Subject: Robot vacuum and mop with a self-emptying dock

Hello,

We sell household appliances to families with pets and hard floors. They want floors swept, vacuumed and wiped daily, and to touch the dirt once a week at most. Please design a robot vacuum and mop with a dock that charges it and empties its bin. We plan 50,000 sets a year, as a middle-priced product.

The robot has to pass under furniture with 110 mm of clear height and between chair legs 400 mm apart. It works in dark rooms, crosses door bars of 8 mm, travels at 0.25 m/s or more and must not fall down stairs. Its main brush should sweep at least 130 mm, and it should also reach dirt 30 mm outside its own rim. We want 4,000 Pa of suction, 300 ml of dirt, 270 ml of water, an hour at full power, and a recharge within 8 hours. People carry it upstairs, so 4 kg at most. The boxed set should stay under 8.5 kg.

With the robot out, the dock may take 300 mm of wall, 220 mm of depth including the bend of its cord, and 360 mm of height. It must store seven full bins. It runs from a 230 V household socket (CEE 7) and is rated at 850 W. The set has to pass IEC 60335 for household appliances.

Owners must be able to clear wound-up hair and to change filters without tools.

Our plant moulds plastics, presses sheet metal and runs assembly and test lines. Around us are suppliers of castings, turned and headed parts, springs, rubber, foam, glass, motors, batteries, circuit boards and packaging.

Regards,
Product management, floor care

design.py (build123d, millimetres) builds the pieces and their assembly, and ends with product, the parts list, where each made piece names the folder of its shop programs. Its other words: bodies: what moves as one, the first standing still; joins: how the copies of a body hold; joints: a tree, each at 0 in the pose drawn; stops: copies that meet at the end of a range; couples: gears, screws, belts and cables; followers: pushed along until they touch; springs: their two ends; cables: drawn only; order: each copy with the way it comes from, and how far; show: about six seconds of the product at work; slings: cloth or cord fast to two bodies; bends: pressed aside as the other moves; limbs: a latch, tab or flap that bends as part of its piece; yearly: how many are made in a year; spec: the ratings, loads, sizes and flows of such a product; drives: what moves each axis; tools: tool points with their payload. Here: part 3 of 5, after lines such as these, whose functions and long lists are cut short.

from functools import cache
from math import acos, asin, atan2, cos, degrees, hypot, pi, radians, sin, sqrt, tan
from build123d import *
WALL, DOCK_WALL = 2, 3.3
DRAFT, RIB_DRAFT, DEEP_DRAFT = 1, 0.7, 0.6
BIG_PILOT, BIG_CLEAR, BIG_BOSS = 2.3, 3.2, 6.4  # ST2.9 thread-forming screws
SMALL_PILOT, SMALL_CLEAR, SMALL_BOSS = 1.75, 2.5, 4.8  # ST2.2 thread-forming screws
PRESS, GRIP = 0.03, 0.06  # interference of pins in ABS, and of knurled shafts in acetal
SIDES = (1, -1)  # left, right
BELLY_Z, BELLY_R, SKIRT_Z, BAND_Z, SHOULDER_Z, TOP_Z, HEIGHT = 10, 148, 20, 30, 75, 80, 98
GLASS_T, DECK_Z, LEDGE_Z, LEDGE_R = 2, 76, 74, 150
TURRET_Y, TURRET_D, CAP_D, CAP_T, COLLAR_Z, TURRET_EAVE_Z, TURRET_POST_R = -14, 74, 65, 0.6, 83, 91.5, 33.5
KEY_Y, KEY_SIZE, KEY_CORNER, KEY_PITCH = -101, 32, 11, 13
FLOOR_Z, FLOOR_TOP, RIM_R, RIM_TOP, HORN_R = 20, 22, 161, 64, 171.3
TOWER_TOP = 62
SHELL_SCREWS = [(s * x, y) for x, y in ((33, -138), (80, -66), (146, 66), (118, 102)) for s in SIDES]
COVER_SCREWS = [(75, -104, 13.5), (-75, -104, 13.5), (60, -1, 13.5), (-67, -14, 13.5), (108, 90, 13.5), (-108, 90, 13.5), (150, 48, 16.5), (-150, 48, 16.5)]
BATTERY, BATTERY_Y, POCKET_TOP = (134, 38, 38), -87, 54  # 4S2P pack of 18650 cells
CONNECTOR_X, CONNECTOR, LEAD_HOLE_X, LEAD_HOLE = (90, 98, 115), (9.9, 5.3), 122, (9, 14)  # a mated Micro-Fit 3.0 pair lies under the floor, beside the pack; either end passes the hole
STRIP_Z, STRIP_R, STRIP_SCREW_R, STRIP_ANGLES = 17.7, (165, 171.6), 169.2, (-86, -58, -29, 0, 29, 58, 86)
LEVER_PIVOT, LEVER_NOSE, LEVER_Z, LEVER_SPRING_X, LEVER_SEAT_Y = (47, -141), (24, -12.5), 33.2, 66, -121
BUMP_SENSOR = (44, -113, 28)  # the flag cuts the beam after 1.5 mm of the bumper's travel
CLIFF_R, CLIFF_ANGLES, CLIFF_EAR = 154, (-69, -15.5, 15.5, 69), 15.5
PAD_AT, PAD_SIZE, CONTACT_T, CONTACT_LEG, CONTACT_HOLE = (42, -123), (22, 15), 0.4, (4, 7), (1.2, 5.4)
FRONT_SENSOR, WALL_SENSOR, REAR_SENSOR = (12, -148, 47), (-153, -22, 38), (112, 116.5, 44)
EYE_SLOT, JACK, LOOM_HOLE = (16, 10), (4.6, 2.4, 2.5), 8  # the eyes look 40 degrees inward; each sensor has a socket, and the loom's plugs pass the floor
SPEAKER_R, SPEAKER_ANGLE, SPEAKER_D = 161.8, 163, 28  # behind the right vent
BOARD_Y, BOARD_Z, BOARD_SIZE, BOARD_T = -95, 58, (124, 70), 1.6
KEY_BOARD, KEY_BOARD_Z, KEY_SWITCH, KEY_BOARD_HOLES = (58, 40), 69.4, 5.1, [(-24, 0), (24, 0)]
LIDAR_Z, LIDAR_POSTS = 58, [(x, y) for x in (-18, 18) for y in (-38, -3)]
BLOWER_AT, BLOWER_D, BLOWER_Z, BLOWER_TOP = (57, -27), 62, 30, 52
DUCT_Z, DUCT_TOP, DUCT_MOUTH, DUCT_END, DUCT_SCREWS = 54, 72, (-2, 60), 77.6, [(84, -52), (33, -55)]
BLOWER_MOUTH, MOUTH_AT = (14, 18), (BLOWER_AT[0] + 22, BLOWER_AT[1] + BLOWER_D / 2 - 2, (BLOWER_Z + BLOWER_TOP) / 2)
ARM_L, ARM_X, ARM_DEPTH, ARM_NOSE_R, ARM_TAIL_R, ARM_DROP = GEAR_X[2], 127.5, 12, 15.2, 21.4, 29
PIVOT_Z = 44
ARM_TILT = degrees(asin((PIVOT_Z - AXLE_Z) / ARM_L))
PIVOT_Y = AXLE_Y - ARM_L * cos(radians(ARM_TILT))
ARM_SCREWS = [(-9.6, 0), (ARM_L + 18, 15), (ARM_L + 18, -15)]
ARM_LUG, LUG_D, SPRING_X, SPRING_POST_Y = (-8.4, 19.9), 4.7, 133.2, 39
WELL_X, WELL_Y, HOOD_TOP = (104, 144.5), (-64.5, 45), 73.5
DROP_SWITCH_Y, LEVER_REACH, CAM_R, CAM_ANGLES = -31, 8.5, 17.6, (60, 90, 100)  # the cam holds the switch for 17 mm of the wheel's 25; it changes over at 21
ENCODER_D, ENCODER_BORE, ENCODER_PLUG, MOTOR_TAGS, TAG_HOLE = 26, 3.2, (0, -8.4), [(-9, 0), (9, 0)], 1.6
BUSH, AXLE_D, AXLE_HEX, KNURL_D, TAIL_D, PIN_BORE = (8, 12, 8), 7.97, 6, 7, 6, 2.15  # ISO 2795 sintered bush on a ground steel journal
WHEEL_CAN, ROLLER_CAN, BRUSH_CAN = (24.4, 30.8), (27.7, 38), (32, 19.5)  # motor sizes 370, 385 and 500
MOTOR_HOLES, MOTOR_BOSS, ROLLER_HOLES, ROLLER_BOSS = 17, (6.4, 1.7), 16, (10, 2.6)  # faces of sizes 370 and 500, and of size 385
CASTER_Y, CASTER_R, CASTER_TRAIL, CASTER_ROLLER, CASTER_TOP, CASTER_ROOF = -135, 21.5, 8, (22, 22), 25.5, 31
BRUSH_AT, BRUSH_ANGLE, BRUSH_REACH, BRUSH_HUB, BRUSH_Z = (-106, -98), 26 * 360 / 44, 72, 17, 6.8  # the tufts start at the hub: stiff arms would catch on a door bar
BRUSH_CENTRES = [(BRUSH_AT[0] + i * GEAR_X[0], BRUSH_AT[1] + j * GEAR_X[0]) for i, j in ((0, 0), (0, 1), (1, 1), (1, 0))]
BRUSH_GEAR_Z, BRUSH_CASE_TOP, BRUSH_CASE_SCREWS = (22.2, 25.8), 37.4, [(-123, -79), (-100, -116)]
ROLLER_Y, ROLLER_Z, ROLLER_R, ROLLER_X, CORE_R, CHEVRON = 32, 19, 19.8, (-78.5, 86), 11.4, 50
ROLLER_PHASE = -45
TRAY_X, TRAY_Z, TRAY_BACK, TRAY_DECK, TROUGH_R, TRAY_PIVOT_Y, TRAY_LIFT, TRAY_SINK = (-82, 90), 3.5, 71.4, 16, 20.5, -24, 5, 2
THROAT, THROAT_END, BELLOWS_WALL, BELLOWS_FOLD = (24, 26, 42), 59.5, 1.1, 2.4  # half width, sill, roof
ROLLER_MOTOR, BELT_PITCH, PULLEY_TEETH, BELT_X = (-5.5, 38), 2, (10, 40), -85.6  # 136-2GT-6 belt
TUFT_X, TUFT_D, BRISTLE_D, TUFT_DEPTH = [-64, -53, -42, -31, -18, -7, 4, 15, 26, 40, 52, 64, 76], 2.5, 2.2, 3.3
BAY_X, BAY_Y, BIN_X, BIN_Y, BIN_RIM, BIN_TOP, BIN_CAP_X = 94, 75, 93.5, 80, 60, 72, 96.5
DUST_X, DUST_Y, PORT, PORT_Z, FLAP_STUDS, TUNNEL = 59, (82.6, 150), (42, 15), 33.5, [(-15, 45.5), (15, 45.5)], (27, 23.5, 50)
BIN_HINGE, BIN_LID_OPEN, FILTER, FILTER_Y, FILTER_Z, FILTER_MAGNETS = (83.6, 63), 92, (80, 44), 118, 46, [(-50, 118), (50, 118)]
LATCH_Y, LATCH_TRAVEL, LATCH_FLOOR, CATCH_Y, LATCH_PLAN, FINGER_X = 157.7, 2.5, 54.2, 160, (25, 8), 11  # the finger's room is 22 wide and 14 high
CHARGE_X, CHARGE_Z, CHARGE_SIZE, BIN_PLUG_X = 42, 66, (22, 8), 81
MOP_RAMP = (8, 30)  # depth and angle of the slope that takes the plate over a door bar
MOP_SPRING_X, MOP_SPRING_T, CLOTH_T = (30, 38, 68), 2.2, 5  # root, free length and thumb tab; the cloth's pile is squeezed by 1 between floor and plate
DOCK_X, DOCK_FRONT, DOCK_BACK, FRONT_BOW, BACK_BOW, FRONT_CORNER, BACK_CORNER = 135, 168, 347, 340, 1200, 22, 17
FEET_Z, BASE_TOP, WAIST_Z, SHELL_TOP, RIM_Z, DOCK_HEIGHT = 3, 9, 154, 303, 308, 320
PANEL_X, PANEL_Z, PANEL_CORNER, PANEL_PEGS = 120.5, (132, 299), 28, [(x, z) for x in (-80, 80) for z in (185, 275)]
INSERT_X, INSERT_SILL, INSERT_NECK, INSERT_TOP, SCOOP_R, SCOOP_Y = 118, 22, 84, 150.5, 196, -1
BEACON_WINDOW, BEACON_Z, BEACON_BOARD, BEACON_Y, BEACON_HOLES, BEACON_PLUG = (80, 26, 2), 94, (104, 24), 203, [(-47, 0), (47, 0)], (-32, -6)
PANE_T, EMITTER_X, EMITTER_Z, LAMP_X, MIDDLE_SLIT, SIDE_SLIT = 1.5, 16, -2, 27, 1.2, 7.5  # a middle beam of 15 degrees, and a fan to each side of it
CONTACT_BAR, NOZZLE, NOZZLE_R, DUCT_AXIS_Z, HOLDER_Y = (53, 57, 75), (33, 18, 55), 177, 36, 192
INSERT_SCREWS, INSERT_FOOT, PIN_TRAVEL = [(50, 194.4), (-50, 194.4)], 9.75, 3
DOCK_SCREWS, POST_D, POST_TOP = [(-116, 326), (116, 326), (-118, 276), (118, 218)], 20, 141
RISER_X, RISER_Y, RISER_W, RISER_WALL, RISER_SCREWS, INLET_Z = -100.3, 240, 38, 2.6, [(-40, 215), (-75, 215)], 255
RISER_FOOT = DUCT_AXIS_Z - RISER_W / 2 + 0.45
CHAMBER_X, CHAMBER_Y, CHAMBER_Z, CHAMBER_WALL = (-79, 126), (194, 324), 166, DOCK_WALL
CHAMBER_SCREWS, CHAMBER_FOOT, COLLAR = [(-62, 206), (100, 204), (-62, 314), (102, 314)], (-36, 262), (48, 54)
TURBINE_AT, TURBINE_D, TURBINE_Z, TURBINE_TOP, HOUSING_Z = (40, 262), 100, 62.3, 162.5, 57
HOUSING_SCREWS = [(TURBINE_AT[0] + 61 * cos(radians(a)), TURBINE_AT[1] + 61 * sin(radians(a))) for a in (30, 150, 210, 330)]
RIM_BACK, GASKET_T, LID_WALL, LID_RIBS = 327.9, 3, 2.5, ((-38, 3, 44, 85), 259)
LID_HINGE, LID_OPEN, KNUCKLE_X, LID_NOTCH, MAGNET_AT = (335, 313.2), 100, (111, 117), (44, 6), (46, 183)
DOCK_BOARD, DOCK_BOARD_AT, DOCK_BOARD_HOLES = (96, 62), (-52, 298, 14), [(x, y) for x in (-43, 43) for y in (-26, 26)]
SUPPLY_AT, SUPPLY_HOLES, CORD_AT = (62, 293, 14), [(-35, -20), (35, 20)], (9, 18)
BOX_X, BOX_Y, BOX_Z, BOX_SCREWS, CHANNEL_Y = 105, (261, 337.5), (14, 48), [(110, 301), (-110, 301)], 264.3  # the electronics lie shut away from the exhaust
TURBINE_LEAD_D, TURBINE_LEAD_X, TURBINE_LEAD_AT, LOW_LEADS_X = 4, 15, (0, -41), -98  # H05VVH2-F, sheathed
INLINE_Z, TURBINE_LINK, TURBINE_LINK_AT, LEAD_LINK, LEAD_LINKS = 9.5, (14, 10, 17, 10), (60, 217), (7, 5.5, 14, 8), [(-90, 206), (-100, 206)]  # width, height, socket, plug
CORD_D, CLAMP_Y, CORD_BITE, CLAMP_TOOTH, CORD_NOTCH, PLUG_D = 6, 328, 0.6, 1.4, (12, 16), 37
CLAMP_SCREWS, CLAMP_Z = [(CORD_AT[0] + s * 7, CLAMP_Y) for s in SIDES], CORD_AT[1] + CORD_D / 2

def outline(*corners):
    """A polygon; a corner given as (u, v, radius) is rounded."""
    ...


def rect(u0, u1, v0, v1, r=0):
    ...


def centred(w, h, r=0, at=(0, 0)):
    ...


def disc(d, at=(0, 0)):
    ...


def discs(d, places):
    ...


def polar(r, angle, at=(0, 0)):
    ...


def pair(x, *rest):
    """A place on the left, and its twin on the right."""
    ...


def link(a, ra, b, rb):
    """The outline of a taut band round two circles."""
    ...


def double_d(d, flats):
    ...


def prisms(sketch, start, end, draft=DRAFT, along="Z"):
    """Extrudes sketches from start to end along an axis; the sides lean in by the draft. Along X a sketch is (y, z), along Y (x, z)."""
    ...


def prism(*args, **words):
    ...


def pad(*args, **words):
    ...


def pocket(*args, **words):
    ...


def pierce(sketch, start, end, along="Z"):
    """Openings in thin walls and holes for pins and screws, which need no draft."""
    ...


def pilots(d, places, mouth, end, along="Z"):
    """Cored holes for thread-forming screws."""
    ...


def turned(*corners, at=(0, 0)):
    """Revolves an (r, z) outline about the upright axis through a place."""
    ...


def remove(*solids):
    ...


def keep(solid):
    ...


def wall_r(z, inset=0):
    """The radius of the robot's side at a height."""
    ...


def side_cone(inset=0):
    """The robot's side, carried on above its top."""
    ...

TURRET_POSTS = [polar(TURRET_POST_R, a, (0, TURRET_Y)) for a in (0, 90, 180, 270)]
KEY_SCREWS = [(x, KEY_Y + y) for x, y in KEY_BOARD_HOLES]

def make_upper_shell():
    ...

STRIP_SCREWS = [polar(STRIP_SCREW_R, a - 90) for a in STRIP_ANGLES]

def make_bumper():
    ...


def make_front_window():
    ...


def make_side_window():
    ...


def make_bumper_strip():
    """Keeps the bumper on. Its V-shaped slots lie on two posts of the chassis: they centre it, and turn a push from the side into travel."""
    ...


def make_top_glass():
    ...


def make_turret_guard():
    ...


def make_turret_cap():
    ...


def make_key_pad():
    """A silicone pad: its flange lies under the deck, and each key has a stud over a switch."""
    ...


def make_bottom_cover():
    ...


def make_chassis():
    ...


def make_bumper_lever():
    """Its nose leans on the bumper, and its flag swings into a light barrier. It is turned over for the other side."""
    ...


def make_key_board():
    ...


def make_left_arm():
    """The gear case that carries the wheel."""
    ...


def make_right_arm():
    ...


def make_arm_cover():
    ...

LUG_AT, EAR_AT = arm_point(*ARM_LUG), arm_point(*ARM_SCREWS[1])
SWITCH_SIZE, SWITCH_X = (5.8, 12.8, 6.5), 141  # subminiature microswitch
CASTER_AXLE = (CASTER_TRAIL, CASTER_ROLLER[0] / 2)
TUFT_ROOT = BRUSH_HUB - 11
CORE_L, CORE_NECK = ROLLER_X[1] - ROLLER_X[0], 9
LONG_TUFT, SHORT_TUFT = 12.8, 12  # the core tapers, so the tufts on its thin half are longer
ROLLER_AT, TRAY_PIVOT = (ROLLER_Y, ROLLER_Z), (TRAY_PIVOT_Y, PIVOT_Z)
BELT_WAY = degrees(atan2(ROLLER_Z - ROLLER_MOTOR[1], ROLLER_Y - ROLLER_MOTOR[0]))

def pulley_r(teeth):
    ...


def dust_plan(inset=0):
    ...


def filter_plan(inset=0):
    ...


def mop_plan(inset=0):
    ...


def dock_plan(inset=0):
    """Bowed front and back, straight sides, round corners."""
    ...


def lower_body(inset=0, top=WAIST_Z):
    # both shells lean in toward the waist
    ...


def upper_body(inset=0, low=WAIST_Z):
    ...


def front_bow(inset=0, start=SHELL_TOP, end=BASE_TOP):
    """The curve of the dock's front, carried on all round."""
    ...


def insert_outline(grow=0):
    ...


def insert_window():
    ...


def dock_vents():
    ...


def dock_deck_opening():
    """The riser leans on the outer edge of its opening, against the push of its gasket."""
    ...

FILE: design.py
@cache
def make_dock_lower_shell():
    with BuildPart() as part:
        add(lower_body())
        chamfer(part.edges().group_by(Axis.Z)[-1], 0.5)
        remove(lower_body(DOCK_WALL, WAIST_Z - DOCK_WALL), insert_window())
        # bosses for the base's posts, and two ribs behind the insert
        pad(discs(BIG_BOSS + 0.6, DOCK_SCREWS), WAIST_Z - 1, POST_TOP)
        pad([centred(2, 7, at=(x, 192.8)) for x in (-60, 60)], WAIST_Z - 1, INSERT_TOP - 10)
        pierce(dock_deck_opening(), WAIST_Z - DOCK_WALL, WAIST_Z)
        pierce(discs(BIG_CLEAR, CHAMBER_SCREWS), WAIST_Z - 5, WAIST_Z)
        pilots(BIG_PILOT, DOCK_SCREWS, POST_TOP, POST_TOP + 10)
        notch = disc(CORD_NOTCH[0], CORD_AT) + rect(CORD_AT[0] - CORD_NOTCH[1] / 2, CORD_AT[0] + CORD_NOTCH[1] / 2, 0, CORD_AT[1])
        pierce(dock_vents() + [notch], DOCK_BACK - 12, DOCK_BACK + 2, "Y")  # exhaust, and an open notch that closes over the cord's grommet
    return part.part


@cache
def make_dock_upper_shell():
    with BuildPart() as part:
        add(upper_body())
        chamfer(part.edges().group_by(Axis.Z)[0] + part.edges().group_by(Axis.Z)[-1], 0.5)
        remove(upper_body(DOCK_WALL, WAIST_Z + DOCK_WALL))
        pierce(dock_deck_opening() + discs(BIG_CLEAR, CHAMBER_SCREWS), WAIST_Z, WAIST_Z + DOCK_WALL)
        pierce(discs(4.2, PANEL_PEGS), DOCK_FRONT, DOCK_FRONT + 20, "Y")
    return part.part


@cache
def make_dock_panel():
    with BuildPart() as part:
        pad(rect(-PANEL_X, PANEL_X, *PANEL_Z, PANEL_CORNER), 195, DOCK_FRONT - 6, 0, "Y")
        keep(front_bow(-DOCK_WALL))
        remove(front_bow(), front_bow(-0.06, BASE_TOP, WAIST_Z))
        pad(discs(4, PANEL_PEGS), DOCK_FRONT + 8, DOCK_FRONT + 16, DRAFT, "Y")
    return part.part


def scooped(back=0):
    """The dock's lower front, hollowed to the robot's curve."""
    return (lower_body(1) - prism(disc(2 * SCOOP_R, (0, SCOOP_Y)), 0, WAIST_Z + 1, 0)).translate((0, back, 0))


def round_robot(r):
    return prism(disc(2 * r), 0, 100, 0)


def nozzle_outline(inset=0):
    return rect(inset - NOZZLE[0], NOZZLE[0] - inset, NOZZLE[1] + inset, NOZZLE[2] - inset, 8 - inset)


def bar_outline(inset=0):
    return rect(inset - CONTACT_BAR[0], CONTACT_BAR[0] - inset, CONTACT_BAR[1] + inset, CONTACT_BAR[2] - inset, 5 - inset)


BEACON_SCREWS = [(x, BEACON_Z + z) for x, z in BEACON_HOLES]
HOLDER_SCREWS = pair(24, CHARGE_Z)


@cache
def make_dock_insert():
    face_y = SCOOP_Y + SCOOP_R
    with BuildPart() as part:
        add(scooped() - scooped(DOCK_WALL))
        pad([centred(5.4, 11, at=(x, BASE_TOP + 4.5)) for x, y in INSERT_SCREWS], face_y - 5, INSERT_SCREWS[0][1] + 2.8, DRAFT, "Y")
        keep(prism(insert_outline(0.2) & rect(-200, 200, BASE_TOP + 0.5, 200), DOCK_FRONT + 4, 204, 0.6, "Y"))
        pad(centred(10, 2, at=(0, BASE_TOP + 1.1)), face_y + 0.2, face_y + 3, 0, "Y")
        # the contact bar and the suction mouth stand out toward the robot
        add([(prism(shape, face_y + 4, DOCK_FRONT - 2, DRAFT, "Y") - round_robot(NOZZLE_R)) - scooped(1.5) for shape in (bar_outline(), nozzle_outline())])
        remove(prism(bar_outline(2.2), face_y + 5, DOCK_FRONT, DRAFT, "Y") - round_robot(NOZZLE_R + 2.4))
        pad(nozzle_outline(1), face_y - 2, face_y + 1.5, DRAFT, "Y")
        pocket(nozzle_outline(3.2), DOCK_FRONT, face_y - 1, DRAFT, "Y")
        pad(disc(RISER_W - 5, (0, DUCT_AXIS_Z)), face_y + 1, RISER_Y - RISER_W / 2 + 2, DRAFT, "Y")
        pocket(disc(RISER_W - 9, (0, DUCT_AXIS_Z)), face_y - 2, RISER_Y, DRAFT, "Y")
        pad(discs(BIG_BOSS, HOLDER_SCREWS), NOZZLE_R - 0.5, HOLDER_Y, DRAFT, "Y")
        pad(discs(BIG_BOSS, BEACON_SCREWS), face_y - 4, BEACON_Y, DRAFT, "Y")
        pilots(BIG_PILOT, HOLDER_SCREWS, HOLDER_Y, HOLDER_Y - 12, "Y")
        pilots(BIG_PILOT, BEACON_SCREWS, BEACON_Y, BEACON_Y - 9.5, "Y")
        add([boss - round_robot(NOZZLE_R + 1) for boss in prisms(discs(10, pair(CHARGE_X, CHARGE_Z)), DOCK_FRONT + 2, NOZZLE_R + 0.5, DRAFT, "Y")])
        pilots(BIG_PILOT, INSERT_SCREWS, BASE_TOP, BASE_TOP + 9)
        pierce(discs(6.2, pair(CHARGE_X, CHARGE_Z)), DOCK_FRONT, HOLDER_Y, "Y")
        # the window's rebate; behind it a slit for each emitter, and fins between them
        remove(prism(centred(*BEACON_WINDOW, (0, BEACON_Z)), face_y - 6, face_y + 4, DRAFT, "Y") - scooped(PANE_T))
        level = BEACON_Z + EMITTER_Z
        slits = [rect(-MIDDLE_SLIT / 2, MIDDLE_SLIT / 2, level - 6, level + 2)] + [rect(*sorted((s * EMITTER_X, s * (EMITTER_X + SIDE_SLIT))), level - 6, level + 2) for s in SIDES]
        pierce(slits + [disc(3, (LAMP_X, level))], face_y - 6, face_y + 4, "Y")
        pad([centred(1.6, 18, at=at) for at in pair(EMITTER_X / 2, level - 1)], face_y + 2.5, BEACON_Y - 0.2, DRAFT, "Y")
    return part.part


@cache
def make_beacon_window():
    w, h, r = BEACON_WINDOW
    face_y = SCOOP_Y + SCOOP_R
    with BuildPart() as part:
        add((scooped() - scooped(PANE_T)) & prism(centred(w - 0.6, h - 0.6, r - 0.2, (0, BEACON_Z)), face_y - 6, face_y + 6, 0, "Y"))
    return part.part


def base_plan(inset=0):
    return dock_plan(inset) - disc(2 * (SCOOP_R + inset), (0, SCOOP_Y))


DOCK_BOARD_SCREWS = [(DOCK_BOARD_AT[0] + x, DOCK_BOARD_AT[1] + y) for x, y in DOCK_BOARD_HOLES]
SUPPLY_SCREWS = [(SUPPLY_AT[0] + x, SUPPLY_AT[1] + y) for x, y in SUPPLY_HOLES]


def box_plan(inset=0):
    return rect(inset - BOX_X, BOX_X - inset, BOX_Y[0] + inset, BOX_Y[1] - inset, 4 - inset)

@cache
def make_dock_base():
    floor = FEET_Z + DOCK_WALL
    with BuildPart() as part:
        pad(base_plan(), BASE_TOP, FEET_Z, 8)
        pocket(base_plan(3.5), BASE_TOP, floor)
        # ribs, seats and posts
        pad([rect(-132, 132, y - 0.8, y + 0.8) for y in (238, 292)] + [rect(x - 0.8, x + 0.8, 195, 344) for x in (-22, 14)], floor - 1, BASE_TOP - 0.5, 0)
        pad(discs(POST_D, DOCK_SCREWS), floor - 1, POST_TOP, RIB_DRAFT)
        pad(discs(9.6, INSERT_SCREWS), floor - 1, BASE_TOP)
        pad(discs(5.4, INSERT_SCREWS), BASE_TOP, INSERT_FOOT)
        pad(discs(BIG_BOSS, DOCK_BOARD_SCREWS + SUPPLY_SCREWS + BOX_SCREWS), floor - 1, DOCK_BOARD_AT[2])
        # the frame under the electronics cover, its locating corners, and the wall of the channel for the 19 V leads
        corners = [centred(14, 10, at=at) for at in pair(BOX_X, BOX_Y[1]) + [(BOX_X, BOX_Y[0])]]
        pad([box_plan(-0.2) - box_plan(WALL + 0.1)] + [(box_plan(1) - box_plan(3.6)) & corner for corner in corners], floor - 1, BOX_Z[0])
        pad([(box_plan(WALL + 0.2) - box_plan(3.4)) & corner for corner in corners], BOX_Z[0], BOX_Z[0] + 1.5, 0)
        pad(rect(-52, 80, CHANNEL_Y + 1.3, CHANNEL_Y + 2.8), floor - 1, BOX_Z[0] - 1)
        seats = [centred(1.6, 12, at=(TURBINE_LINK_AT[0] + s * 4, TURBINE_LINK_AT[1] + 8)) for s in SIDES] + [centred(2.4, 10, at=(x, y + 7)) for x, y in LEAD_LINKS]
        pad(seats, floor - 1, INLINE_Z)
        pad(discs(BIG_BOSS, RISER_SCREWS), floor - 1, RISER_FOOT)
        pad(discs(BIG_BOSS + 0.4, CLAMP_SCREWS), floor - 1, CLAMP_Z, DEEP_DRAFT)
        pad([centred(14, 1.6, at=(CORD_AT[0], CLAMP_Y + s * 3)) for s in SIDES], floor - 1, CORD_AT[1] - CORD_D / 2 + CORD_BITE, DEEP_DRAFT)
        pad(centred(CORD_NOTCH[1] - 0.4, DOCK_WALL - 0.1, at=(CORD_AT[0], DOCK_BACK - 0.15 - DOCK_WALL / 2)), BASE_TOP, CORD_AT[1] - 0.1, DEEP_DRAFT)  # the grommet's saddle
        pierce(disc(CORD_NOTCH[0], CORD_AT), DOCK_BACK - 5, DOCK_BACK + 1, "Y")
        pocket(discs(POST_D - 5, DOCK_SCREWS), FEET_Z, POST_TOP - 2.5, RIB_DRAFT)
        pocket(discs(6.6, INSERT_SCREWS), FEET_Z, BASE_TOP - WALL)
        pierce(discs(BIG_CLEAR, DOCK_SCREWS + INSERT_SCREWS), FEET_Z, POST_TOP)
        pilots(BIG_PILOT, DOCK_BOARD_SCREWS + SUPPLY_SCREWS + BOX_SCREWS, DOCK_BOARD_AT[2], floor - 1)
        pilots(BIG_PILOT, RISER_SCREWS, RISER_FOOT, floor - 1)
        pilots(BIG_PILOT, CLAMP_SCREWS, CLAMP_Z, CLAMP_Z - 9)
    return part.part


@cache
def make_cord_clamp():
    """Its tooth bites into the cord's jacket, and kinks the cord between two ribs of the base.."""
    with BuildPart() as part:
        pad(centred(21.2, 9, 3, (CORD_AT[0], CLAMP_Y)), 0, 3.5)
        pad(centred(CORD_D + 0.6, 2, at=(CORD_AT[0], CLAMP_Y)), 0, -CLAMP_TOOTH, 15)
        pierce(discs(BIG_CLEAR, CLAMP_SCREWS), 0, 3.5)
    return part.part


@cache
def make_electronics_cover():
    """Keeps the turbine's exhaust and the loose leads off the mains parts. Cord and leads leave by notches in its rim.."""
    low, top = BOX_Z
    notch = lambda x, w, z: outline((x - w / 2 - 0.3, low - 1), (x + w / 2 + 0.3, low - 1), (x + w / 2, z, 1.9), (x - w / 2, z, 1.9))
    with BuildPart() as part:
        pad(box_plan(), low, top)
        pad([link(at, 3.6, (0.94 * at[0], at[1]), 5) for at in BOX_SCREWS], low, low + WALL, 0)
        pocket(box_plan(WALL), low, top - WALL)
        pierce([notch(TURBINE_LEAD_X, TURBINE_LEAD_D + 0.2, low + TURBINE_LEAD_D + 0.2), notch(LOW_LEADS_X, 6, low + 4)], BOX_Y[0] - 1, BOX_Y[0] + 3, "Y")
        pierce(notch(CORD_AT[0], CORD_D + 0.2, CLAMP_Z + 0.2), BOX_Y[1] - 3, BOX_Y[1] + 1, "Y")
        pierce(discs(BIG_CLEAR, BOX_SCREWS), low, low + WALL)
    return part.part


def chamber_plan(inset=0):
    return rect(CHAMBER_X[0] + inset, CHAMBER_X[1] - inset, CHAMBER_Y[0] + inset, CHAMBER_Y[1] - inset, 20 - inset)


def collar_x(z):
    """The inside of the chamber's inlet wall at a height."""
    return CHAMBER_X[0] + CHAMBER_WALL + (RIM_Z - z) * tan(radians(DEEP_DRAFT))


def hinge_relief():
    return rect(-KNUCKLE_X[0] + 2, KNUCKLE_X[0] - 2, RIM_BACK, 360)


@cache
def make_bag_chamber():
    """The tub that holds the bag."""
    floor, (hinge_y, hinge_z) = CHAMBER_Z + CHAMBER_WALL, LID_HINGE
    with BuildPart() as part:
        pad(dock_plan(0.2), SHELL_TOP, RIM_Z - 0.4, 3)
        pocket(dock_plan(2.6) - rect(-KNUCKLE_X[0] + 4, KNUCKLE_X[0] - 4, RIM_BACK - 2, 360), SHELL_TOP, RIM_Z - 2.8)
        pierce(rect(-150, 150, RIM_BACK, 360), SHELL_TOP + 1.8, RIM_Z)
        pierce(hinge_relief(), SHELL_TOP, RIM_Z)
        for side in SIDES:
            x0, x1 = sorted(side * x for x in KNUCKLE_X)
            knuckle = [(-9, SHELL_TOP), (5.2, SHELL_TOP), (5.2, SHELL_TOP + 1.8), (2.9, SHELL_TOP + 1.8), (2.75, hinge_z + 2.8, 2.7), (-2.75, hinge_z + 2.8, 2.7), (-2.9, RIM_Z - 1), (-9, RIM_Z - 1)]
            add(prism(outline(*[(hinge_y + c[0], *c[1:]) for c in knuckle]), x0 - 1, x1 + 1, 0, "X") & prism(rect(x0, x1, 300, 360), SHELL_TOP, DOCK_HEIGHT))
        pad(chamber_plan(), RIM_Z - 1, CHAMBER_Z, DEEP_DRAFT)
        pocket(chamber_plan(CHAMBER_WALL), RIM_Z, floor, DEEP_DRAFT)
        # two rails take the bag's collar, and two ribs stop it at the inlet; more ribs keep the bag off the floor
        for side in SIDES:
            rail = [(-2, 28.6), (8.2, 28.6), (8.2, 17), (4.9, 17), (4.9, 25), (-2, 25)]
            pad(outline(*[(collar_x(floor) + u, RISER_Y + side * v) for u, v in rail]), floor - 1, INLET_Z + 20, 0.55)
            pad(centred(6, 2.8, at=(collar_x(floor) + 1, RISER_Y + side * 10)), floor - 1, INLET_Z - COLLAR[1] / 2, 0.55)
        pad([rect(x - 0.8, x + 0.8, 215, 308) for x in (-50, -25, 105)] + [disc(84, TURBINE_AT) - disc(80.4, TURBINE_AT)], floor - 1, floor + 6)
        pad(discs(BIG_BOSS, CHAMBER_SCREWS + HOUSING_SCREWS) + [disc(4.4, CHAMBER_FOOT)], CHAMBER_Z + 1, WAIST_Z + DOCK_WALL)
        pilots(BIG_PILOT, CHAMBER_SCREWS + HOUSING_SCREWS, WAIST_Z + DOCK_WALL, CHAMBER_Z + 1)
        pierce([centred(5, 2 * sqrt(30**2 - u * u), 2, (TURBINE_AT[0] + u, TURBINE_AT[1])) for u in range(-24, 25, 8)], CHAMBER_Z, floor)
        pierce(disc(RISER_W - 6, (RISER_Y, INLET_Z)), CHAMBER_X[0] - 1, CHAMBER_X[0] + 4.5, "X")
        pierce(disc(3 - PRESS, LID_HINGE), -DOCK_X, DOCK_X, "X")
    return part.part


def lid_notch():
    w, h = LID_NOTCH
    return outline((-w / 2 - 4, RIM_Z - 1), (w / 2 + 4, RIM_Z - 1), (w / 2 - 2, RIM_Z + h + 1.5, 3), (2 - w / 2, RIM_Z + h + 1.5, 3))


@cache
def make_dock_lid():
    under, (hinge_y, hinge_z) = DOCK_HEIGHT - LID_WALL, LID_HINGE
    with BuildPart() as part:
        pad(dock_plan(), RIM_Z, DOCK_HEIGHT, 2)
        fillet(part.edges().group_by(Axis.Z)[-1], 1.5)
        pocket(dock_plan(LID_WALL) - rect(-28, 28, 0, DOCK_FRONT + 5.5), RIM_Z, under, 2)
        pocket(lid_notch(), DOCK_FRONT - 1, DOCK_FRONT + 3.7, 2, "Y")
        # sealing rib, stiffeners, hinge cheeks and the magnet's seat
        pad(chamber_plan(-2) - chamber_plan(0.5), under + 0.5, RIM_Z + 1.7)
        ribs = lambda inset: [rect(x - 1, x + 1, CHAMBER_Y[0] + inset, CHAMBER_Y[1] - inset) for x in LID_RIBS[0]] + [rect(CHAMBER_X[0] + inset, CHAMBER_X[1] - inset, LID_RIBS[1] - 1, LID_RIBS[1] + 1)]
        pad(ribs(-1), under + 0.5, RIM_Z + GASKET_T)
        pad(ribs(4.5), under + 0.5, RIM_Z - 1)  # deep enough for the full suction of a blocked duct
        pad([centred(2.6, 10, at=at) for at in pair(KNUCKLE_X[0] - 1.45, hinge_y + 0.5)], under + 0.5, hinge_z - 3.3)
        pad(disc(9.5, MAGNET_AT), under + 0.5, under - 3)
        pocket([rect(*sorted((s * (KNUCKLE_X[0] - 0.2), s * (KNUCKLE_X[1] + 0.5))), hinge_y, 360) for s in SIDES], RIM_Z, under)
        pocket(disc(6.2, MAGNET_AT), under - 3, under)
        for side in SIDES:
            pierce(disc(3.15, LID_HINGE), side * (KNUCKLE_X[0] - 4), side * DOCK_X, "X")
    return part.part


def riser_outline(inset=0):
    r = RISER_W / 2 - inset
    left, right, low, high = RISER_X - r, RISER_X + r, DUCT_AXIS_Z - r, DUCT_AXIS_Z + r
    return outline((r, low, r - 0.5), (r, high, r - 0.5), (right, high, 8 + inset), (right, INLET_Z + r, 3.6 - inset), (left, INLET_Z + r, 30 - inset), (left, low, 40 - inset))


def riser_half(way):
    """One half of the duct from the suction mouth to the bag.."""
    pad(riser_outline(), RISER_Y, RISER_Y + way * RISER_W / 2, DRAFT, "Y")
    pocket(riser_outline(RISER_WALL), RISER_Y, RISER_Y + way * (RISER_W / 2 - RISER_WALL), DRAFT, "Y")
    pierce(disc(RISER_W - 7, (RISER_Y, INLET_Z)), RISER_X + RISER_W / 2 - 4.5, RISER_X + RISER_W / 2 + 1, "X")


@cache
def make_riser_front():
    front, low = RISER_Y - RISER_W / 2, DUCT_AXIS_Z - RISER_W / 2
    with BuildPart() as part:
        riser_half(-1)
        pierce(disc(RISER_W - 5.7, (0, DUCT_AXIS_Z)), front, front + RISER_WALL, "Y")
        pad([rect(x - 5, x + 5, low + 0.4, low + 2.8) for x, y in RISER_SCREWS], front + 1, RISER_SCREWS[0][1] - 4, DEEP_DRAFT, "Y")
        pierce(discs(BIG_CLEAR, RISER_SCREWS), low - 1, low + 4)
    return part.part


@cache
def make_riser_back():
    with BuildPart() as part:
        riser_half(1)
        # lugs that locate the front half
        pad([centred(3, 12, at=(RISER_X + s * (RISER_W / 2 - RISER_WALL - 0.4), z)) for s in SIDES for z in (90, 210)], RISER_Y + RISER_W / 2 - 1, RISER_Y, DRAFT, "Y")
        pad([centred(1.3, 10, at=(RISER_X + s * (RISER_W / 2 - RISER_WALL - 0.8), z)) for s in SIDES for z in (90, 210)], RISER_Y, RISER_Y - 2, 0, "Y")
    return part.part


@cache
def make_nozzle_seal():
    """A frame of soft foam, which the robot's back squeezes by a third.."""
    with BuildPart() as part:
        pad(nozzle_outline(), NOZZLE_R + 1, NOZZLE_R - 12, DRAFT, "Y")
        pocket(nozzle_outline(5), NOZZLE_R + 1, NOZZLE_R - 12, -DRAFT, "Y")
        keep(round_robot(NOZZLE_R))
        remove(side_cone(1.6))
    return part.part


PIN_TIP_Y = sqrt((wall_r(CHARGE_Z) + CONTACT_T + 3.1) ** 2 - CHARGE_X**2) - 3
PIN_COLLAR = NOZZLE_R + 0.5 + PIN_TRAVEL / 2 - PIN_TIP_Y  # the docked robot pushes the pins half way in
PIN_PROFILE = [(0, 0), *[polar(3, a, (0, 3)) for a in range(-75, 1, 15)], (3, PIN_COLLAR), (4, PIN_COLLAR), (4, PIN_COLLAR + 1.8), (1.6, PIN_COLLAR + 1.8), (1.6, 29), (0, 29)]


@cache
def make_charging_pin():
    with BuildPart() as part:
        add(turned((0, 0), (3, 0, 2.95), *PIN_PROFILE[7:]))
    return part.part


@cache
def make_pin_holder():
    """Guides the tails of the charging pins, seats their springs and ends their travel.."""
    with BuildPart() as part:
        pad(centred(2 * CHARGE_X + 12, 11, 3), 0, 2.5, 0)
        pad(discs(9.4, pair(CHARGE_X, 0)), 0, PIN_TIP_Y + PIN_COLLAR + 1.8 + PIN_TRAVEL / 2 - HOLDER_Y)
        pocket(discs(6.6, pair(CHARGE_X, 0)), PIN_TIP_Y + PIN_COLLAR + 1.8 + PIN_TRAVEL / 2 - HOLDER_Y, 0)
        pierce(discs(3.4, pair(CHARGE_X, 0)) + discs(BIG_CLEAR, pair(HOLDER_SCREWS[0][0], 0)), 0, 2.5)
    return part.part


@cache
def make_turbine_housing():
    """Hangs under the bag chamber and clamps the motor between its rubber foot and its seal.."""
    top, r = WAIST_Z + DOCK_WALL, TURBINE_D / 2
    ears = [(x - TURBINE_AT[0], y - TURBINE_AT[1]) for x, y in HOUSING_SCREWS]
    with BuildPart() as part:
        pad(disc(2 * r + 5 + 2 * DOCK_WALL), top, HOUSING_Z)
        pad([link(at, 3.8, (0.8 * at[0], 0.8 * at[1]), 9) for at in ears], top, top - 2.5, 0)
        pocket(disc(2 * r + 5), top, HOUSING_Z + 2.5)
        pad(disc(2 * r + 5 + 2 * DOCK_WALL) - disc(2 * r + 5), top, TURBINE_TOP)
        pad(disc(44) - disc(39.8), HOUSING_Z + 1, HOUSING_Z + 10)
        pierce([rect(26, 44, -2, 2, 1.5).rotate(Axis.Z, 20 * k - 90) for k in range(1, 18)] + [disc(8, TURBINE_LEAD_AT)], HOUSING_Z, HOUSING_Z + 2.5)
        pierce(discs(BIG_CLEAR, ears), top - 2.5, top)
    return part.part


@cache
def make_turbine_mount():
    with BuildPart() as part:
        add(turned((0, 0), (19.8, 0), (20, 10.8), (13, 10.8), (12.9, 2.8), (0, 2.8)))
    return part.part


# ================================================================ die-cut pieces
def flat(plan, thick, *holes):
    with BuildPart() as part:
        pad(plan - list(holes) if holes else plan, 0, thick, 0)
    return part.part


def make_throat_seal():
    return flat(centred(2 * THROAT[0] + 10, 24, 5), 4, centred(2 * THROAT[0], THROAT[2] - THROAT[1], 3))


def make_mouth_seal():
    return flat(centred(BLOWER_MOUTH[0] + 8, BLOWER_MOUTH[1] + 8, 3), 4.5, centred(*BLOWER_MOUTH, 1))


def make_outlet_seal():
    return flat(centred(DUCT_MOUTH[1] - DUCT_MOUTH[0], DUCT_TOP - DUCT_Z, 2), 4, centred(54, 10, 2))


def make_blower_mount():
    return flat(disc(50), 3, disc(36))


def make_blower_seal():
    return flat(disc(40), 3, disc(28))


def make_battery_pad():
    return flat(centred(100, 30, 3), 1.5)


def make_scraper():
    return flat(centred(CORE_L, 4, 1), TRAY_Z - WALL)


def make_rim_seal():
    """Squeezed between the filter frame's tongue and the dust chamber's wall; its friction keeps the lid shut."""
    return flat(dust_plan(-1.1), 3, dust_plan(2.9))


def make_sponge():
    return flat(filter_plan(), 4)


def make_mop_cloth():
    return flat(mop_plan() & rect(-140, 140, BIN_Y + MOP_RAMP[0], 200), CLOTH_T)


def make_lid_gasket():
    return flat(chamber_plan(-3), GASKET_T, chamber_plan(2))


def make_riser_gasket():
    return flat(centred(RISER_W + 6, RISER_W + 6, 6), 4, disc(RISER_W - 7))


def make_collar_seal():
    return flat(disc(RISER_W + 4), 2, disc(RISER_W - 7))


def make_turbine_seal():
    """Lies on the motor and on the housing's rim, so that all air passes the fan and the exhaust filter."""
    return flat(disc(TURBINE_D + 12), 5, disc(80))


def make_motor_filter():
    return flat(disc(80), 6)


def make_exhaust_filter():
    return flat(disc(TURBINE_D + 2), 6, disc(45), disc(6, TURBINE_LEAD_AT))


# ================================================================ springs: wire, outside, active coils, free and fitted length
WHEEL_SPRING = (1.1, 7, 54, 72, round(SPRING_POST_Y - LUG_AT[0] - LUG_D, 1))  # 7 N at the tyre, which carries 12 N: the arm stays on its stop up to 6.2 N of thrust
LEVER_SPRING = (0.4, 6, 8, 24, round(LEVER_SEAT_Y - LEVER_PIVOT[1] - 1.8, 1))
LATCH_SPRING = (0.4, 4.4, 9, 20, round(BIN_TOP - 2 * WALL - LATCH_FLOOR, 1))
PIN_SPRING = (0.4, 6, 6, 18, round(HOLDER_Y - PIN_TIP_Y - PIN_COLLAR - 1.8, 1))


def coil(spring):
    return flat(disc(spring[1]), spring[4], disc(spring[1] - 2 * spring[0]))


def make_wheel_spring():
    return coil(WHEEL_SPRING)


def make_lever_spring():
    return coil(LEVER_SPRING)


def make_latch_spring():
    return coil(LATCH_SPRING)


def make_pin_spring():
    return coil(PIN_SPRING)


# ================================================================ standard parts
def round_part(*corners):
    with BuildPart() as part:
        add(turned(*corners))
    return part.part


@cache
def make_screw(d, length, tapping=True):
    head, high = (1.9 * d, 0.83 * d) if tapping else (5.6, 2.4)
    tip = [(0.1 * d, -length), (d / 2, 0.8 * d - length)] if tapping else [(0.38 * d, -length), (d / 2, 0.12 * d - length)]
    with BuildPart() as part:
        add(turned((0, -length), *tip, (d / 2, 0), (head / 2, 0), (head / 2, 0.55 * high), (0.33 * head, high), (0, high)))
        pierce(centred(0.9 * d, 0.22 * d) + centred(0.22 * d, 0.9 * d), 0.45 * high, high)
    return part.part


def make_washer_screw():
    with BuildPart() as part:
        add(make_screw(2.2, 6.5))
        pad(disc(6.5), 0, 0.6, 0)
    return part.part


@cache
def make_dowel(d, length):
    c = d / 10
    return round_part((0, 0), (d / 2 - c, 0), (d / 2, c), (d / 2, length - c), (d / 2 - c, length), (0, length))


@cache
def make_ring(bore, outside, width):
    return flat(disc(outside), width, disc(bore))


def make_o_ring(bore, cord):
    with BuildPart() as part:
        Torus((bore + cord) / 2, cord / 2)
    return part.part


def make_foot():
    return round_part((0, -3), (4.2, -3), (5, 0), (0, 0))


# ================================================================ bought units
def can_motor(d, length, holes=MOTOR_HOLES, boss=MOTOR_BOSS):
    """A brushed can motor with its face on z = 0 and two M3 holes."""
    with BuildPart() as part:
        add(turned((1.2, boss[1]), (boss[0] / 2, boss[1]), (boss[0] / 2, 0), (d / 2, 0, 1), (d / 2, -length, 1), (1.2, -length), (1.2, 2 - length), (d / 2 - 3, 2 - length), (d / 2 - 3, -4), (1.2, -4)))
        pad(discs(1.4, MOTOR_TAGS), -length, -length - 3, 0)
        pierce(discs(3, pair(holes / 2, 0)), 0, -3.5)
    return part.part


def armature(d, length, shaft, front, back):
    r = d / 2 - 3.5
    return round_part((0, front), (shaft / 2, front), (shaft / 2, -4.2), (r, -4.2), (r, 2.2 - length), (shaft / 2, 2.2 - length), (shaft / 2, -length - back), (0, -length - back))


def make_wheel_motor():
    return can_motor(*WHEEL_CAN)


def make_wheel_rotor():
    return armature(*WHEEL_CAN, 2, 7, 6.7)


def make_roller_motor():
    return can_motor(*ROLLER_CAN, ROLLER_HOLES, ROLLER_BOSS)


def make_roller_rotor():
    return armature(*ROLLER_CAN, 2.3, 10.8, 0)


def make_brush_motor():
    return can_motor(*BRUSH_CAN)


def make_brush_rotor():
    return armature(*BRUSH_CAN, 2, 8.2, 0)


def make_belt():
    big, small = pulley_r(PULLEY_TEETH[1]), pulley_r(PULLEY_TEETH[0])
    with BuildPart() as part:
        pad(link(ROLLER_AT, big + 0.7, ROLLER_MOTOR, small + 0.7) - link(ROLLER_AT, big, ROLLER_MOTOR, small), BELT_X - 0.5, BELT_X - 6.5, 0, "X")
    return part.part


def make_blower():
    r, high = BLOWER_D / 2, BLOWER_TOP - BLOWER_Z
    with BuildPart() as part:
        pad([disc(BLOWER_D), rect(r - BLOWER_MOUTH[0] - 4, r, 0, r - 2)], 0, high, 0)
        pad(disc(32), 0, -6, 0)
        pierce([disc(BLOWER_D - 4), rect(r - BLOWER_MOUTH[0] - 2, r - 2, 0, r)], 2, high - 2)
        pierce(disc(26), high - 2, high)
        add(turned((0, 2), (1.6, 2), (1.6, -2), (12, -2), (12, -5), (0, -5)), mode=Mode.SUBTRACT)
    return part.part


def make_impeller():
    high = BLOWER_TOP - BLOWER_Z
    with BuildPart() as part:
        add(turned((0, -4.8), (11.7, -4.8), (11.7, -2.2), (1.5, -2.2), (1.5, 2.5), (25, 2.5), (25, 4), (6, 4), (0, 10)))
        pad([link((11, 0), 0.5, polar(24.4, 35), 0.5).rotate(Axis.Z, 40 * k) for k in range(9)], 4, high - 4, 0)
        pad(disc(50) - disc(26), high - 4, high - 2.6, 0)
    return part.part


LIDAR_PULLEY_Y, LIDAR_TOP, LIDAR_BELT_Z = 48, 70, 71.2


def make_lidar_base():
    motor = (0, LIDAR_PULLEY_Y)
    with BuildPart() as part:
        pad([disc(70), link((0, 20), 13, motor, 13)], LIDAR_Z + 6, LIDAR_TOP, 0)
        pad(disc(70), LIDAR_Z, LIDAR_Z + 6, 0)
        pad(disc(24.4, motor), LIDAR_Z + 6, LIDAR_Z - 4, 0)
        remove(turned((0, LIDAR_TOP), (12.6, LIDAR_TOP), (12.6, LIDAR_TOP - 2), (16.2, LIDAR_TOP - 2), (16.2, LIDAR_TOP - 7), (0, LIDAR_TOP - 7)),
               turned((0, LIDAR_TOP), (1.1, LIDAR_TOP), (1.1, LIDAR_TOP - 5), (8.3, LIDAR_TOP - 5), (8.3, LIDAR_TOP - 13), (0, LIDAR_TOP - 13), at=motor))
        pierce(discs(3, [(x, y - TURRET_Y) for x, y in LIDAR_POSTS]), LIDAR_Z, LIDAR_Z + 7)
    return part.part


def make_lidar_head():
    with BuildPart() as part:
        add(turned((0, LIDAR_TOP - 6.8), (16, LIDAR_TOP - 6.8), (16, LIDAR_TOP - 2.2), (12.5, LIDAR_TOP - 2.2), (12.5, LIDAR_TOP + 0.4), (28, LIDAR_TOP + 0.4), (28, HEIGHT - 4.5, 2), (0, HEIGHT - 4.5)))
        pierce([disc(5, (-13, 87)), disc(7, (13, 87))], -30, -19, "Y")
    return part.part


def make_lidar_pulley():
    return round_part((0, LIDAR_TOP - 12.8), (8, LIDAR_TOP - 12.8), (8, LIDAR_TOP - 5.2), (1, LIDAR_TOP - 5.2), (1, LIDAR_TOP + 0.4), (5, LIDAR_TOP + 0.4), (5, LIDAR_TOP + 4), (0, LIDAR_TOP + 4))


def make_lidar_belt():
    return flat(link((0, 0), 29.5, (0, LIDAR_PULLEY_Y), 6.5), 1.5, link((0, 0), 28, (0, LIDAR_PULLEY_Y), 5))


def make_battery():
    length, width, high = BATTERY
    with BuildPart() as part:
        pad(centred(width, high, 9, (0, high / 2)), -length / 2, length / 2, 0, "X")
        pierce([disc(2.4, at) for at in pair(width / 2 + 0.2, high / 2)], -length / 2, length / 2, "X")
    return part.part


def make_battery_socket():
    """On the main board's leads; the pack's plug latches in it."""
    with BuildPart() as part:
        pad(rect(*CONNECTOR_X[1:], -CONNECTOR[0] / 2, CONNECTOR[0] / 2), 0, -CONNECTOR[1], 0)
        pierce(centred(8.5, 3.5, at=(0, -CONNECTOR[1] / 2)), CONNECTOR_X[1], CONNECTOR_X[1] + 6, "X")
    return part.part


def make_battery_plug():
    with BuildPart() as part:
        pad(rect(*CONNECTOR_X[:2], -CONNECTOR[0] / 2, CONNECTOR[0] / 2), -0.4, 0.4 - CONNECTOR[1], 0)
        pad(centred(8.4, 3.4, at=(0, -CONNECTOR[1] / 2)), CONNECTOR_X[1], CONNECTOR_X[1] + 6, 0, "X")
    return part.part


def sensor(body, low, high, ears, thick=1.5):
    """A small sensor module with ears for ST2.2 screws; the ears lie on z = 0."""
    pad(body, low, high, 0)
    pad([link(at, 2.8, near, 2.8) for at, near in ears], 0, thick, 0)
    pierce(discs(SMALL_CLEAR, [at for at, near in ears]), min(0, thick), max(0, thick))


def jack(at, top):
    """The socket for a plug of the loom."""
    pierce(centred(*JACK[:2], at=at), top, top - JACK[2])


def make_cliff_sensor():
    with BuildPart() as part:
        sensor(centred(22, 7, 3), 0, -5, [((CLIFF_EAR, 0), (5, 0))], -1.2)
        pierce(discs(3.6, pair(5, 0)), -5, -4)
        pierce(centred(*JACK[:2], at=(0, -2.4)), -11, JACK[2] - 11, "X")
    return part.part


def make_front_sensor():
    with BuildPart() as part:
        sensor(rect(-18, 18, -10, -3.5, 1), 0, 14, [((x, 0), (x, -6)) for x in (-FRONT_SENSOR[0], FRONT_SENSOR[0])])
        pierce(discs(4, [(x, 7) for x in (-13, -4.5, 4.5, 13)]), -10, -9, "Y")
    return part.part


def make_wall_sensor():
    with BuildPart() as part:
        sensor(rect(-4.5, 4.5, -18, -7, 1), 0, 23, [((0, 0), (0, -10))])
        pierce(discs(4.5, [(-12.5, 6), (-12.5, 18)]), -4.5, -3.5, "X")
        jack((0, -13), 23)
    return part.part


def make_docking_eye():
    with BuildPart() as part:
        sensor(rect(-3.5, 3.5, 3.5, 9, 1), 0, 10, [((0, 0), (0, 6))])
        pad(disc(4, (0, 6)), 9, 10.5, 0, "Y")
        jack((0, 6), 10)
    return part.part


def make_light_barrier():
    gap = LEVER_Z - BUMP_SENSOR[2]
    with BuildPart() as part:
        sensor(rect(-3, 3, -14, -3.5), 0, 10.4, [((0, 0), (0, -6))])
        pierce(rect(-4, 4, -15, -6.5), gap - 1.7, gap + 1.7)
        jack((0, -7), 10.4)
    return part.part


SWITCH_PIVOT = (4.6, -5.4)


def make_drop_switch():
    w, length, high = SWITCH_SIZE
    with BuildPart() as part:
        pad(centred(w, length), 0, -high, 0)
        pierce(rect(-1.4, 1.4, -length / 2, 6), -high, SWITCH_PIVOT[1] + 1)
        pierce(centred(JACK[0], 1.2, at=(0, -3.6)), length / 2, length / 2 - JACK[2], "Y")
        pierce(disc(1.3, SWITCH_PIVOT), -2.2, 2.2, "X")
    return part.part


def make_switch_lever():
    """Its tip lies on the cam of the arm's cover until the wheel hangs nearly free."""
    tip_r = 0.8
    tip = (-LEVER_REACH, PIVOT_Z + sqrt((CAM_R + tip_r) ** 2 - (DROP_SWITCH_Y - LEVER_REACH - PIVOT_Y) ** 2) - HOOD_TOP + WALL)
    with BuildPart() as part:
        pad([link(SWITCH_PIVOT, 0.2, tip, 0.2), disc(2 * tip_r, tip)], -1.3, 1.3, 0, "X")
        pad(disc(1.2, SWITCH_PIVOT), -2.1, 2.1, 0, "X")
    return part.part


def make_speaker():
    return round_part((0, 0), (SPEAKER_D / 2, 0), (SPEAKER_D / 2, 5.5), (12, 5.5), (5, 3.5), (0, 4.5))


def make_bin_socket():
    """Three sprung pins in a grooved block that slides into the bay's wall."""
    with BuildPart() as part:
        pad(centred(15, 5, at=(0, BAY_Y + 1.05)), CHARGE_Z - 4, BIN_TOP - 1, 0)
        pierce([centred(3.1, 2.2, at=at) for at in pair(7.5, BAY_Y + 1.05)], CHARGE_Z - 4, BIN_TOP)
        pad(discs(1.8, [(x, CHARGE_Z) for x in (-3.5, 0, 3.5)]), BAY_Y + 3, BIN_Y - 0.5, 0, "Y")
    return part.part


def make_bin_plug():
    with BuildPart() as part:
        pad(rect(-7.5, 7.5, BIN_Y - 0.5, BIN_Y + 4), BIN_RIM, BIN_TOP - WALL, 0)
        pierce([centred(3.2, 2.2, at=at) for at in pair(7.5, BIN_Y + 1.35)], BIN_RIM, BIN_TOP)
    return part.part


def make_pump():
    with BuildPart() as part:
        pad(disc(14.6), 0, 14, 0)
        pad(double_d(14.6, 11), 14, 38, 0)
        pad(discs(3, [(0, 4), (0, -4)]), 0, -3, 0)
        pierce(discs(1.6, [(0, 4), (0, -4)]), -3, 3)
        pierce(centred(1.6, 8), 2, 3)
    return part.part


def make_breather():
    """Lets air in and out of the tank's far side, and keeps the water in."""
    return flat(disc(10), 0.3)


def make_pleated_filter():
    with BuildPart() as part:
        pad(filter_plan(0.13), 0, 10.5, -DRAFT)
        pleats = [outline((x - 2, 10.6), (x + 2, 10.6), (x, 1)) for x in range(-35, 36, 5)] + [outline((x + 0.5, -0.1), (x + 4.5, -0.1), (x + 2.5, 9.5)) for x in range(-35, 31, 5)]
        pierce(pleats, FILTER_Y - FILTER[1] / 2 + 2, FILTER_Y + FILTER[1] / 2 - 2, "Y")
    return part.part


@cache
def make_roller_tuft(length=SHORT_TUFT):
    r = BRISTLE_D / 2 + 0.01
    return round_part((0, 0), (r, 0), (r, TUFT_DEPTH + 0.2), (2, length), (0, length))


@cache
def make_side_tuft():
    """A bunch of bristles that fans out."""
    rows = [(BRUSH_HUB + 0.2, 0, TUFT_D / 2, TUFT_D / 2), (31, -0.7, 1.4, 1.2), (44, -2.2, 1.7, 1.2), (58, -4.7, 2.6, 1), (BRUSH_REACH, 0.8 - BRUSH_Z, 5.4, 0.8)]
    with BuildPart() as part:
        pad(disc(TUFT_D + 0.02), TUFT_ROOT, BRUSH_HUB + 0.2, 0, "X")
        add(Solid.make_loft([Wire.make_ellipse(w + 0.001, h, Plane((x, 0, z), x_dir=(0, 1, 0), z_dir=(1, 0, 0))) for x, z, w, h in rows]))
    return part.part


def make_turbine():
    r, high = TURBINE_D / 2, TURBINE_TOP - TURBINE_Z
    with BuildPart() as part:
        add(turned((0, 0), (12.9, 0), (13, 8), (35, 12, 5), (35, 64), (r, 64, 3), (r, high, 3), (17, high), (17, high - 1.5), (r - 1.5, high - 1.5), (r - 1.5, 66), (21, 66), (21, 62), (4.1, 62), (4.1, 58), (21, 58), (21, 14), (4.1, 14), (4.1, 3), (0, 3)))
        pierce([disc(8, polar(28, a)) for a in range(0, 360, 60)], 8, 67)
    return part.part


def make_turbine_rotor():
    high = TURBINE_TOP - TURBINE_Z
    return round_part((0, 3.2), (4, 3.2), (4, 14.3), (20, 14.3), (20, 57.7), (4, 57.7), (4, high - 10), (0, high - 10))


def make_turbine_fan():
    high = TURBINE_TOP - TURBINE_Z
    with BuildPart() as part:
        add(turned((4, high - 16), (45, high - 16), (45, high - 15), (8, high - 15), (6, high - 10), (4, high - 10)))
        pad([link((16, 0), 0.5, polar(44, 45), 0.5).rotate(Axis.Z, 40 * k) for k in range(9)], high - 15, high - 5, 0)
        pad(disc(90) - disc(34), high - 5, high - 4, 0)
    return part.part


COLLAR_X, COLLAR_T = collar_x(INLET_Z) + 1.35, 5


def make_bag_collar():
    with BuildPart() as part:
        pad(centred(*COLLAR, 4, (RISER_Y, INLET_Z)), COLLAR_X, COLLAR_X + COLLAR_T, 0, "X")
        chamfer(part.edges().group_by(Axis.X)[0], 1)
        pierce(disc(RISER_W - 7, (RISER_Y, INLET_Z)), COLLAR_X, COLLAR_X + COLLAR_T, "X")
    return part.part


def make_dust_bag():
    x0, low = COLLAR_X, CHAMBER_Z + CHAMBER_WALL + 6
    sack = lambda t: rect(x0 + 10 + t, CHAMBER_X[1] - 5 - t, CHAMBER_Y[0] + 5 + t, CHAMBER_Y[1] - 5 - t, 20 - t)
    with BuildPart() as part:
        pad(sack(0), low, RIM_Z - 3, 0)
        fillet(part.edges().group_by(Axis.Z)[0] + part.edges().group_by(Axis.Z)[-1], 14)
        inside = prism(sack(1), low + 1, RIM_Z - 4, 0)
        pad(disc(RISER_W - 4, (RISER_Y, INLET_Z)), x0 + COLLAR_T, x0 + 11, 0, "X")
        remove(inside.fillet(13, inside.edges().group_by(Axis.Z)[0] + inside.edges().group_by(Axis.Z)[-1]), prism(disc(RISER_W - 7, (RISER_Y, INLET_Z)), x0, x0 + 14, 0, "X"))
    return part.part


def make_power_supply():
    with BuildPart() as part:
        pad(centred(80, 50, 2), 0, BOARD_T, 0)
        pad([centred(24, 22, 2, (0, 2)), disc(13, (-22, 8)), disc(9, (22, -10)), disc(9, (22, 2)), centred(8, 12, at=(-34, 8)), centred(6, 8, at=(35, -8))], BOARD_T, 20, 0)
        pierce(discs(BIG_CLEAR, SUPPLY_HOLES), 0, BOARD_T)
    return part.part


def make_cord_grommet():
    return round_part((3, -5.4), (5.6, -5.4), (6.5, -DOCK_WALL - 0.4), (6, -DOCK_WALL - 0.3), (6, 0), (8.5, 0), (8.5, 2), (5.5, 3), (4.2, 16), (3, 16))


def make_mains_plug():
    """CEE 7/17 contour plug."""
    with BuildPart() as part:
        pad(centred(34, 16, 6), 32, 0, 5, "Y")
        pad(disc(PLUG_D), 32, 36, 0, "Y")
        pad(discs(4.8, pair(9.5, 0)), 36, 55, 0, "Y")
    return part.part


@cache
def make_inline_socket(width, high, length):
    with BuildPart() as part:
        pad(centred(width, high, at=(0, high / 2)), 0, length, 0, "Y")
        pierce(centred(width - 1.6, high - 1.6, at=(0, high / 2)), 0, 6, "Y")
    return part.part


@cache
def make_inline_plug(width, high, length):
    with BuildPart() as part:
        pad(centred(width, high - 0.8, at=(0, high / 2)), 0, -length, 0, "Y")
        pad(centred(width - 1.7, high - 1.7, at=(0, high / 2)), 0, 6, 0, "Y")
    return part.part

def make_reed_switch():
    return flat(centred(16, 5, 1), 4)


# ================================================================ places
def facing(origin, z, x=None):
    return Plane(origin, x_dir=x or ((0, 1, 0) if z[0] else (1, 0, 0)), z_dir=z).location


def down(places, z):
    """Screws that are driven down from above."""
    return [Pos(x, y, z) for x, y in places]


def up(places, z):
    return [Pos(x, y, z) * FLIP for x, y in places]


FLIP = Rot(180, 0, 0)
ARMS = [facing((s * ARM_X, PIVOT_Y, PIVOT_Z), (s, 0, 0), (0, *polar(1, -ARM_TILT))) for s in SIDES]
AXLES = [arm * Pos(ARM_L, 0, 0) for arm in ARMS]
WHEEL_MOTORS = [arm * Rot(0, 0, 90) for arm in ARMS]
ROLLER = facing((ROLLER_X[0], *ROLLER_AT), (1, 0, 0))
SWEEPER = ROLLER * Rot(0, 0, ROLLER_PHASE)
ROLLER_DRIVE = facing((TRAY_X[0], *ROLLER_MOTOR), (-1, 0, 0), (0, *polar(1, BELT_WAY + 90)))
BRUSH = Pos(*BRUSH_AT) * Rot(0, 0, BRUSH_ANGLE)
BRUSH_DRIVE = Pos(*BRUSH_CENTRES[3], BRUSH_CASE_TOP) * FLIP
LEVERS = [Pos(*LEVER_PIVOT, LEVER_Z), Pos(-LEVER_PIVOT[0], LEVER_PIVOT[1], LEVER_Z) * Rot(0, 180, 0)]
CASTER_AT = (0, CASTER_Y + CASTER_TRAIL, CASTER_AXLE[1])
BACKWARD, FORWARD = (0, 1, 0), (0, -1, 0)
INLET_FLAP = Pos(0, DUST_Y[0] + 0.28, 0)
PORT_FLAP = Pos(0, DUST_Y[1] + WALL, 0)
SPEAKER = Rot(0, 0, SPEAKER_ANGLE) * Pos(SPEAKER_R, 0, FLOOR_TOP) * Rot(0, 90 - RIB_DRAFT, 0) * Pos(-SPEAKER_D / 2, 0, 0)
GROMMET_Y = DOCK_BACK - 0.1

if __name__ == "__main__":
    long_screw, small_screw, washer_screw, motor_screw = make_screw(2.9, 9.5), make_screw(2.2, 6.5), make_washer_screw(), make_screw(3, 5, False)
    machine_screw = make_screw(3, 8, False)
    inner_ring, outer_ring, bush = make_ring(8, 10.6, 5), make_ring(10.9, 16, 5), make_ring(*BUSH)
    assembly = Compound(children=[
        # ---- chassis and skin
        Pos() * make_chassis(),  # Chassis-1
        Pos() * make_upper_shell(),  # Upper shell-1
        *[at * long_screw for at in up(SHELL_SCREWS, TOWER_TOP - WALL)],  # Shell screw
        Pos() * make_bottom_cover(),  # Bottom cover-1
        *[Pos(*at) * FLIP * long_screw for at in COVER_SCREWS],  # Cover screw
        Pos(0, 0, TOP_Z - GLASS_T) * make_top_glass(),  # Top glass-1
        Pos(0, TURRET_Y) * make_turret_guard(),  # Turret guard-1
        Pos(0, TURRET_Y, HEIGHT - CAP_T) * make_turret_cap(),  # Turret cap-1
        *[at * small_screw for at in up(TURRET_POSTS, COLLAR_Z - WALL)],  # Turret screw
        Pos(0, KEY_Y) * make_key_pad(),  # Key pad-1
        Pos(0, KEY_Y, KEY_BOARD_Z) * make_key_board(),  # Key board-1
        *[at * small_screw for at in up(KEY_SCREWS, KEY_BOARD_Z)],  # Key board screw
        # ---- bumper
        Pos() * make_bumper(),  # Bumper-1
        Pos() * make_front_window(),  # Front window-1
        Pos() * make_side_window(),  # Side window-1
        Pos() * make_bumper_strip(),  # Bumper strip-1
        *[at * small_screw for at in up(STRIP_SCREWS, STRIP_Z)],  # Strip screw
        *[at * make_bumper_lever() for at in LEVERS],  # Bumper lever
        *[at * washer_screw for at in down(pair(*LEVER_PIVOT), LEVER_Z + 3.3)],  # Lever screw
        *[facing((x, LEVER_SEAT_Y, LEVER_Z), FORWARD) * make_lever_spring() for x in (LEVER_SPRING_X, -LEVER_SPRING_X)],  # Lever spring
        *[Pos(*at) * make_light_barrier() for at in pair(*BUMP_SENSOR)],  # Light barrier
        *[at * small_screw for at in down(pair(*BUMP_SENSOR[:2]), BUMP_SENSOR[2] + 1.5)],  # Barrier screw
        # ---- wheel modules
        ARMS[0] * make_left_arm(),  # Left arm-1
        ARMS[1] * make_right_arm(),  # Right arm-1
        *[arm * make_arm_cover() for arm in ARMS],  # Arm cover
        *[arm * at * small_screw for arm in ARMS for at in down(ARM_SCREWS, ARM_DEPTH + WALL)],  # Arm screw
        *[at * make_wheel_motor() for at in WHEEL_MOTORS],  # Wheel motor
        *[at * make_wheel_rotor() for at in WHEEL_MOTORS],  # Wheel rotor
        *[motor * at * motor_screw for motor in WHEEL_MOTORS for at in down(pair(MOTOR_HOLES / 2, 0), WALL)],  # Wheel motor screw
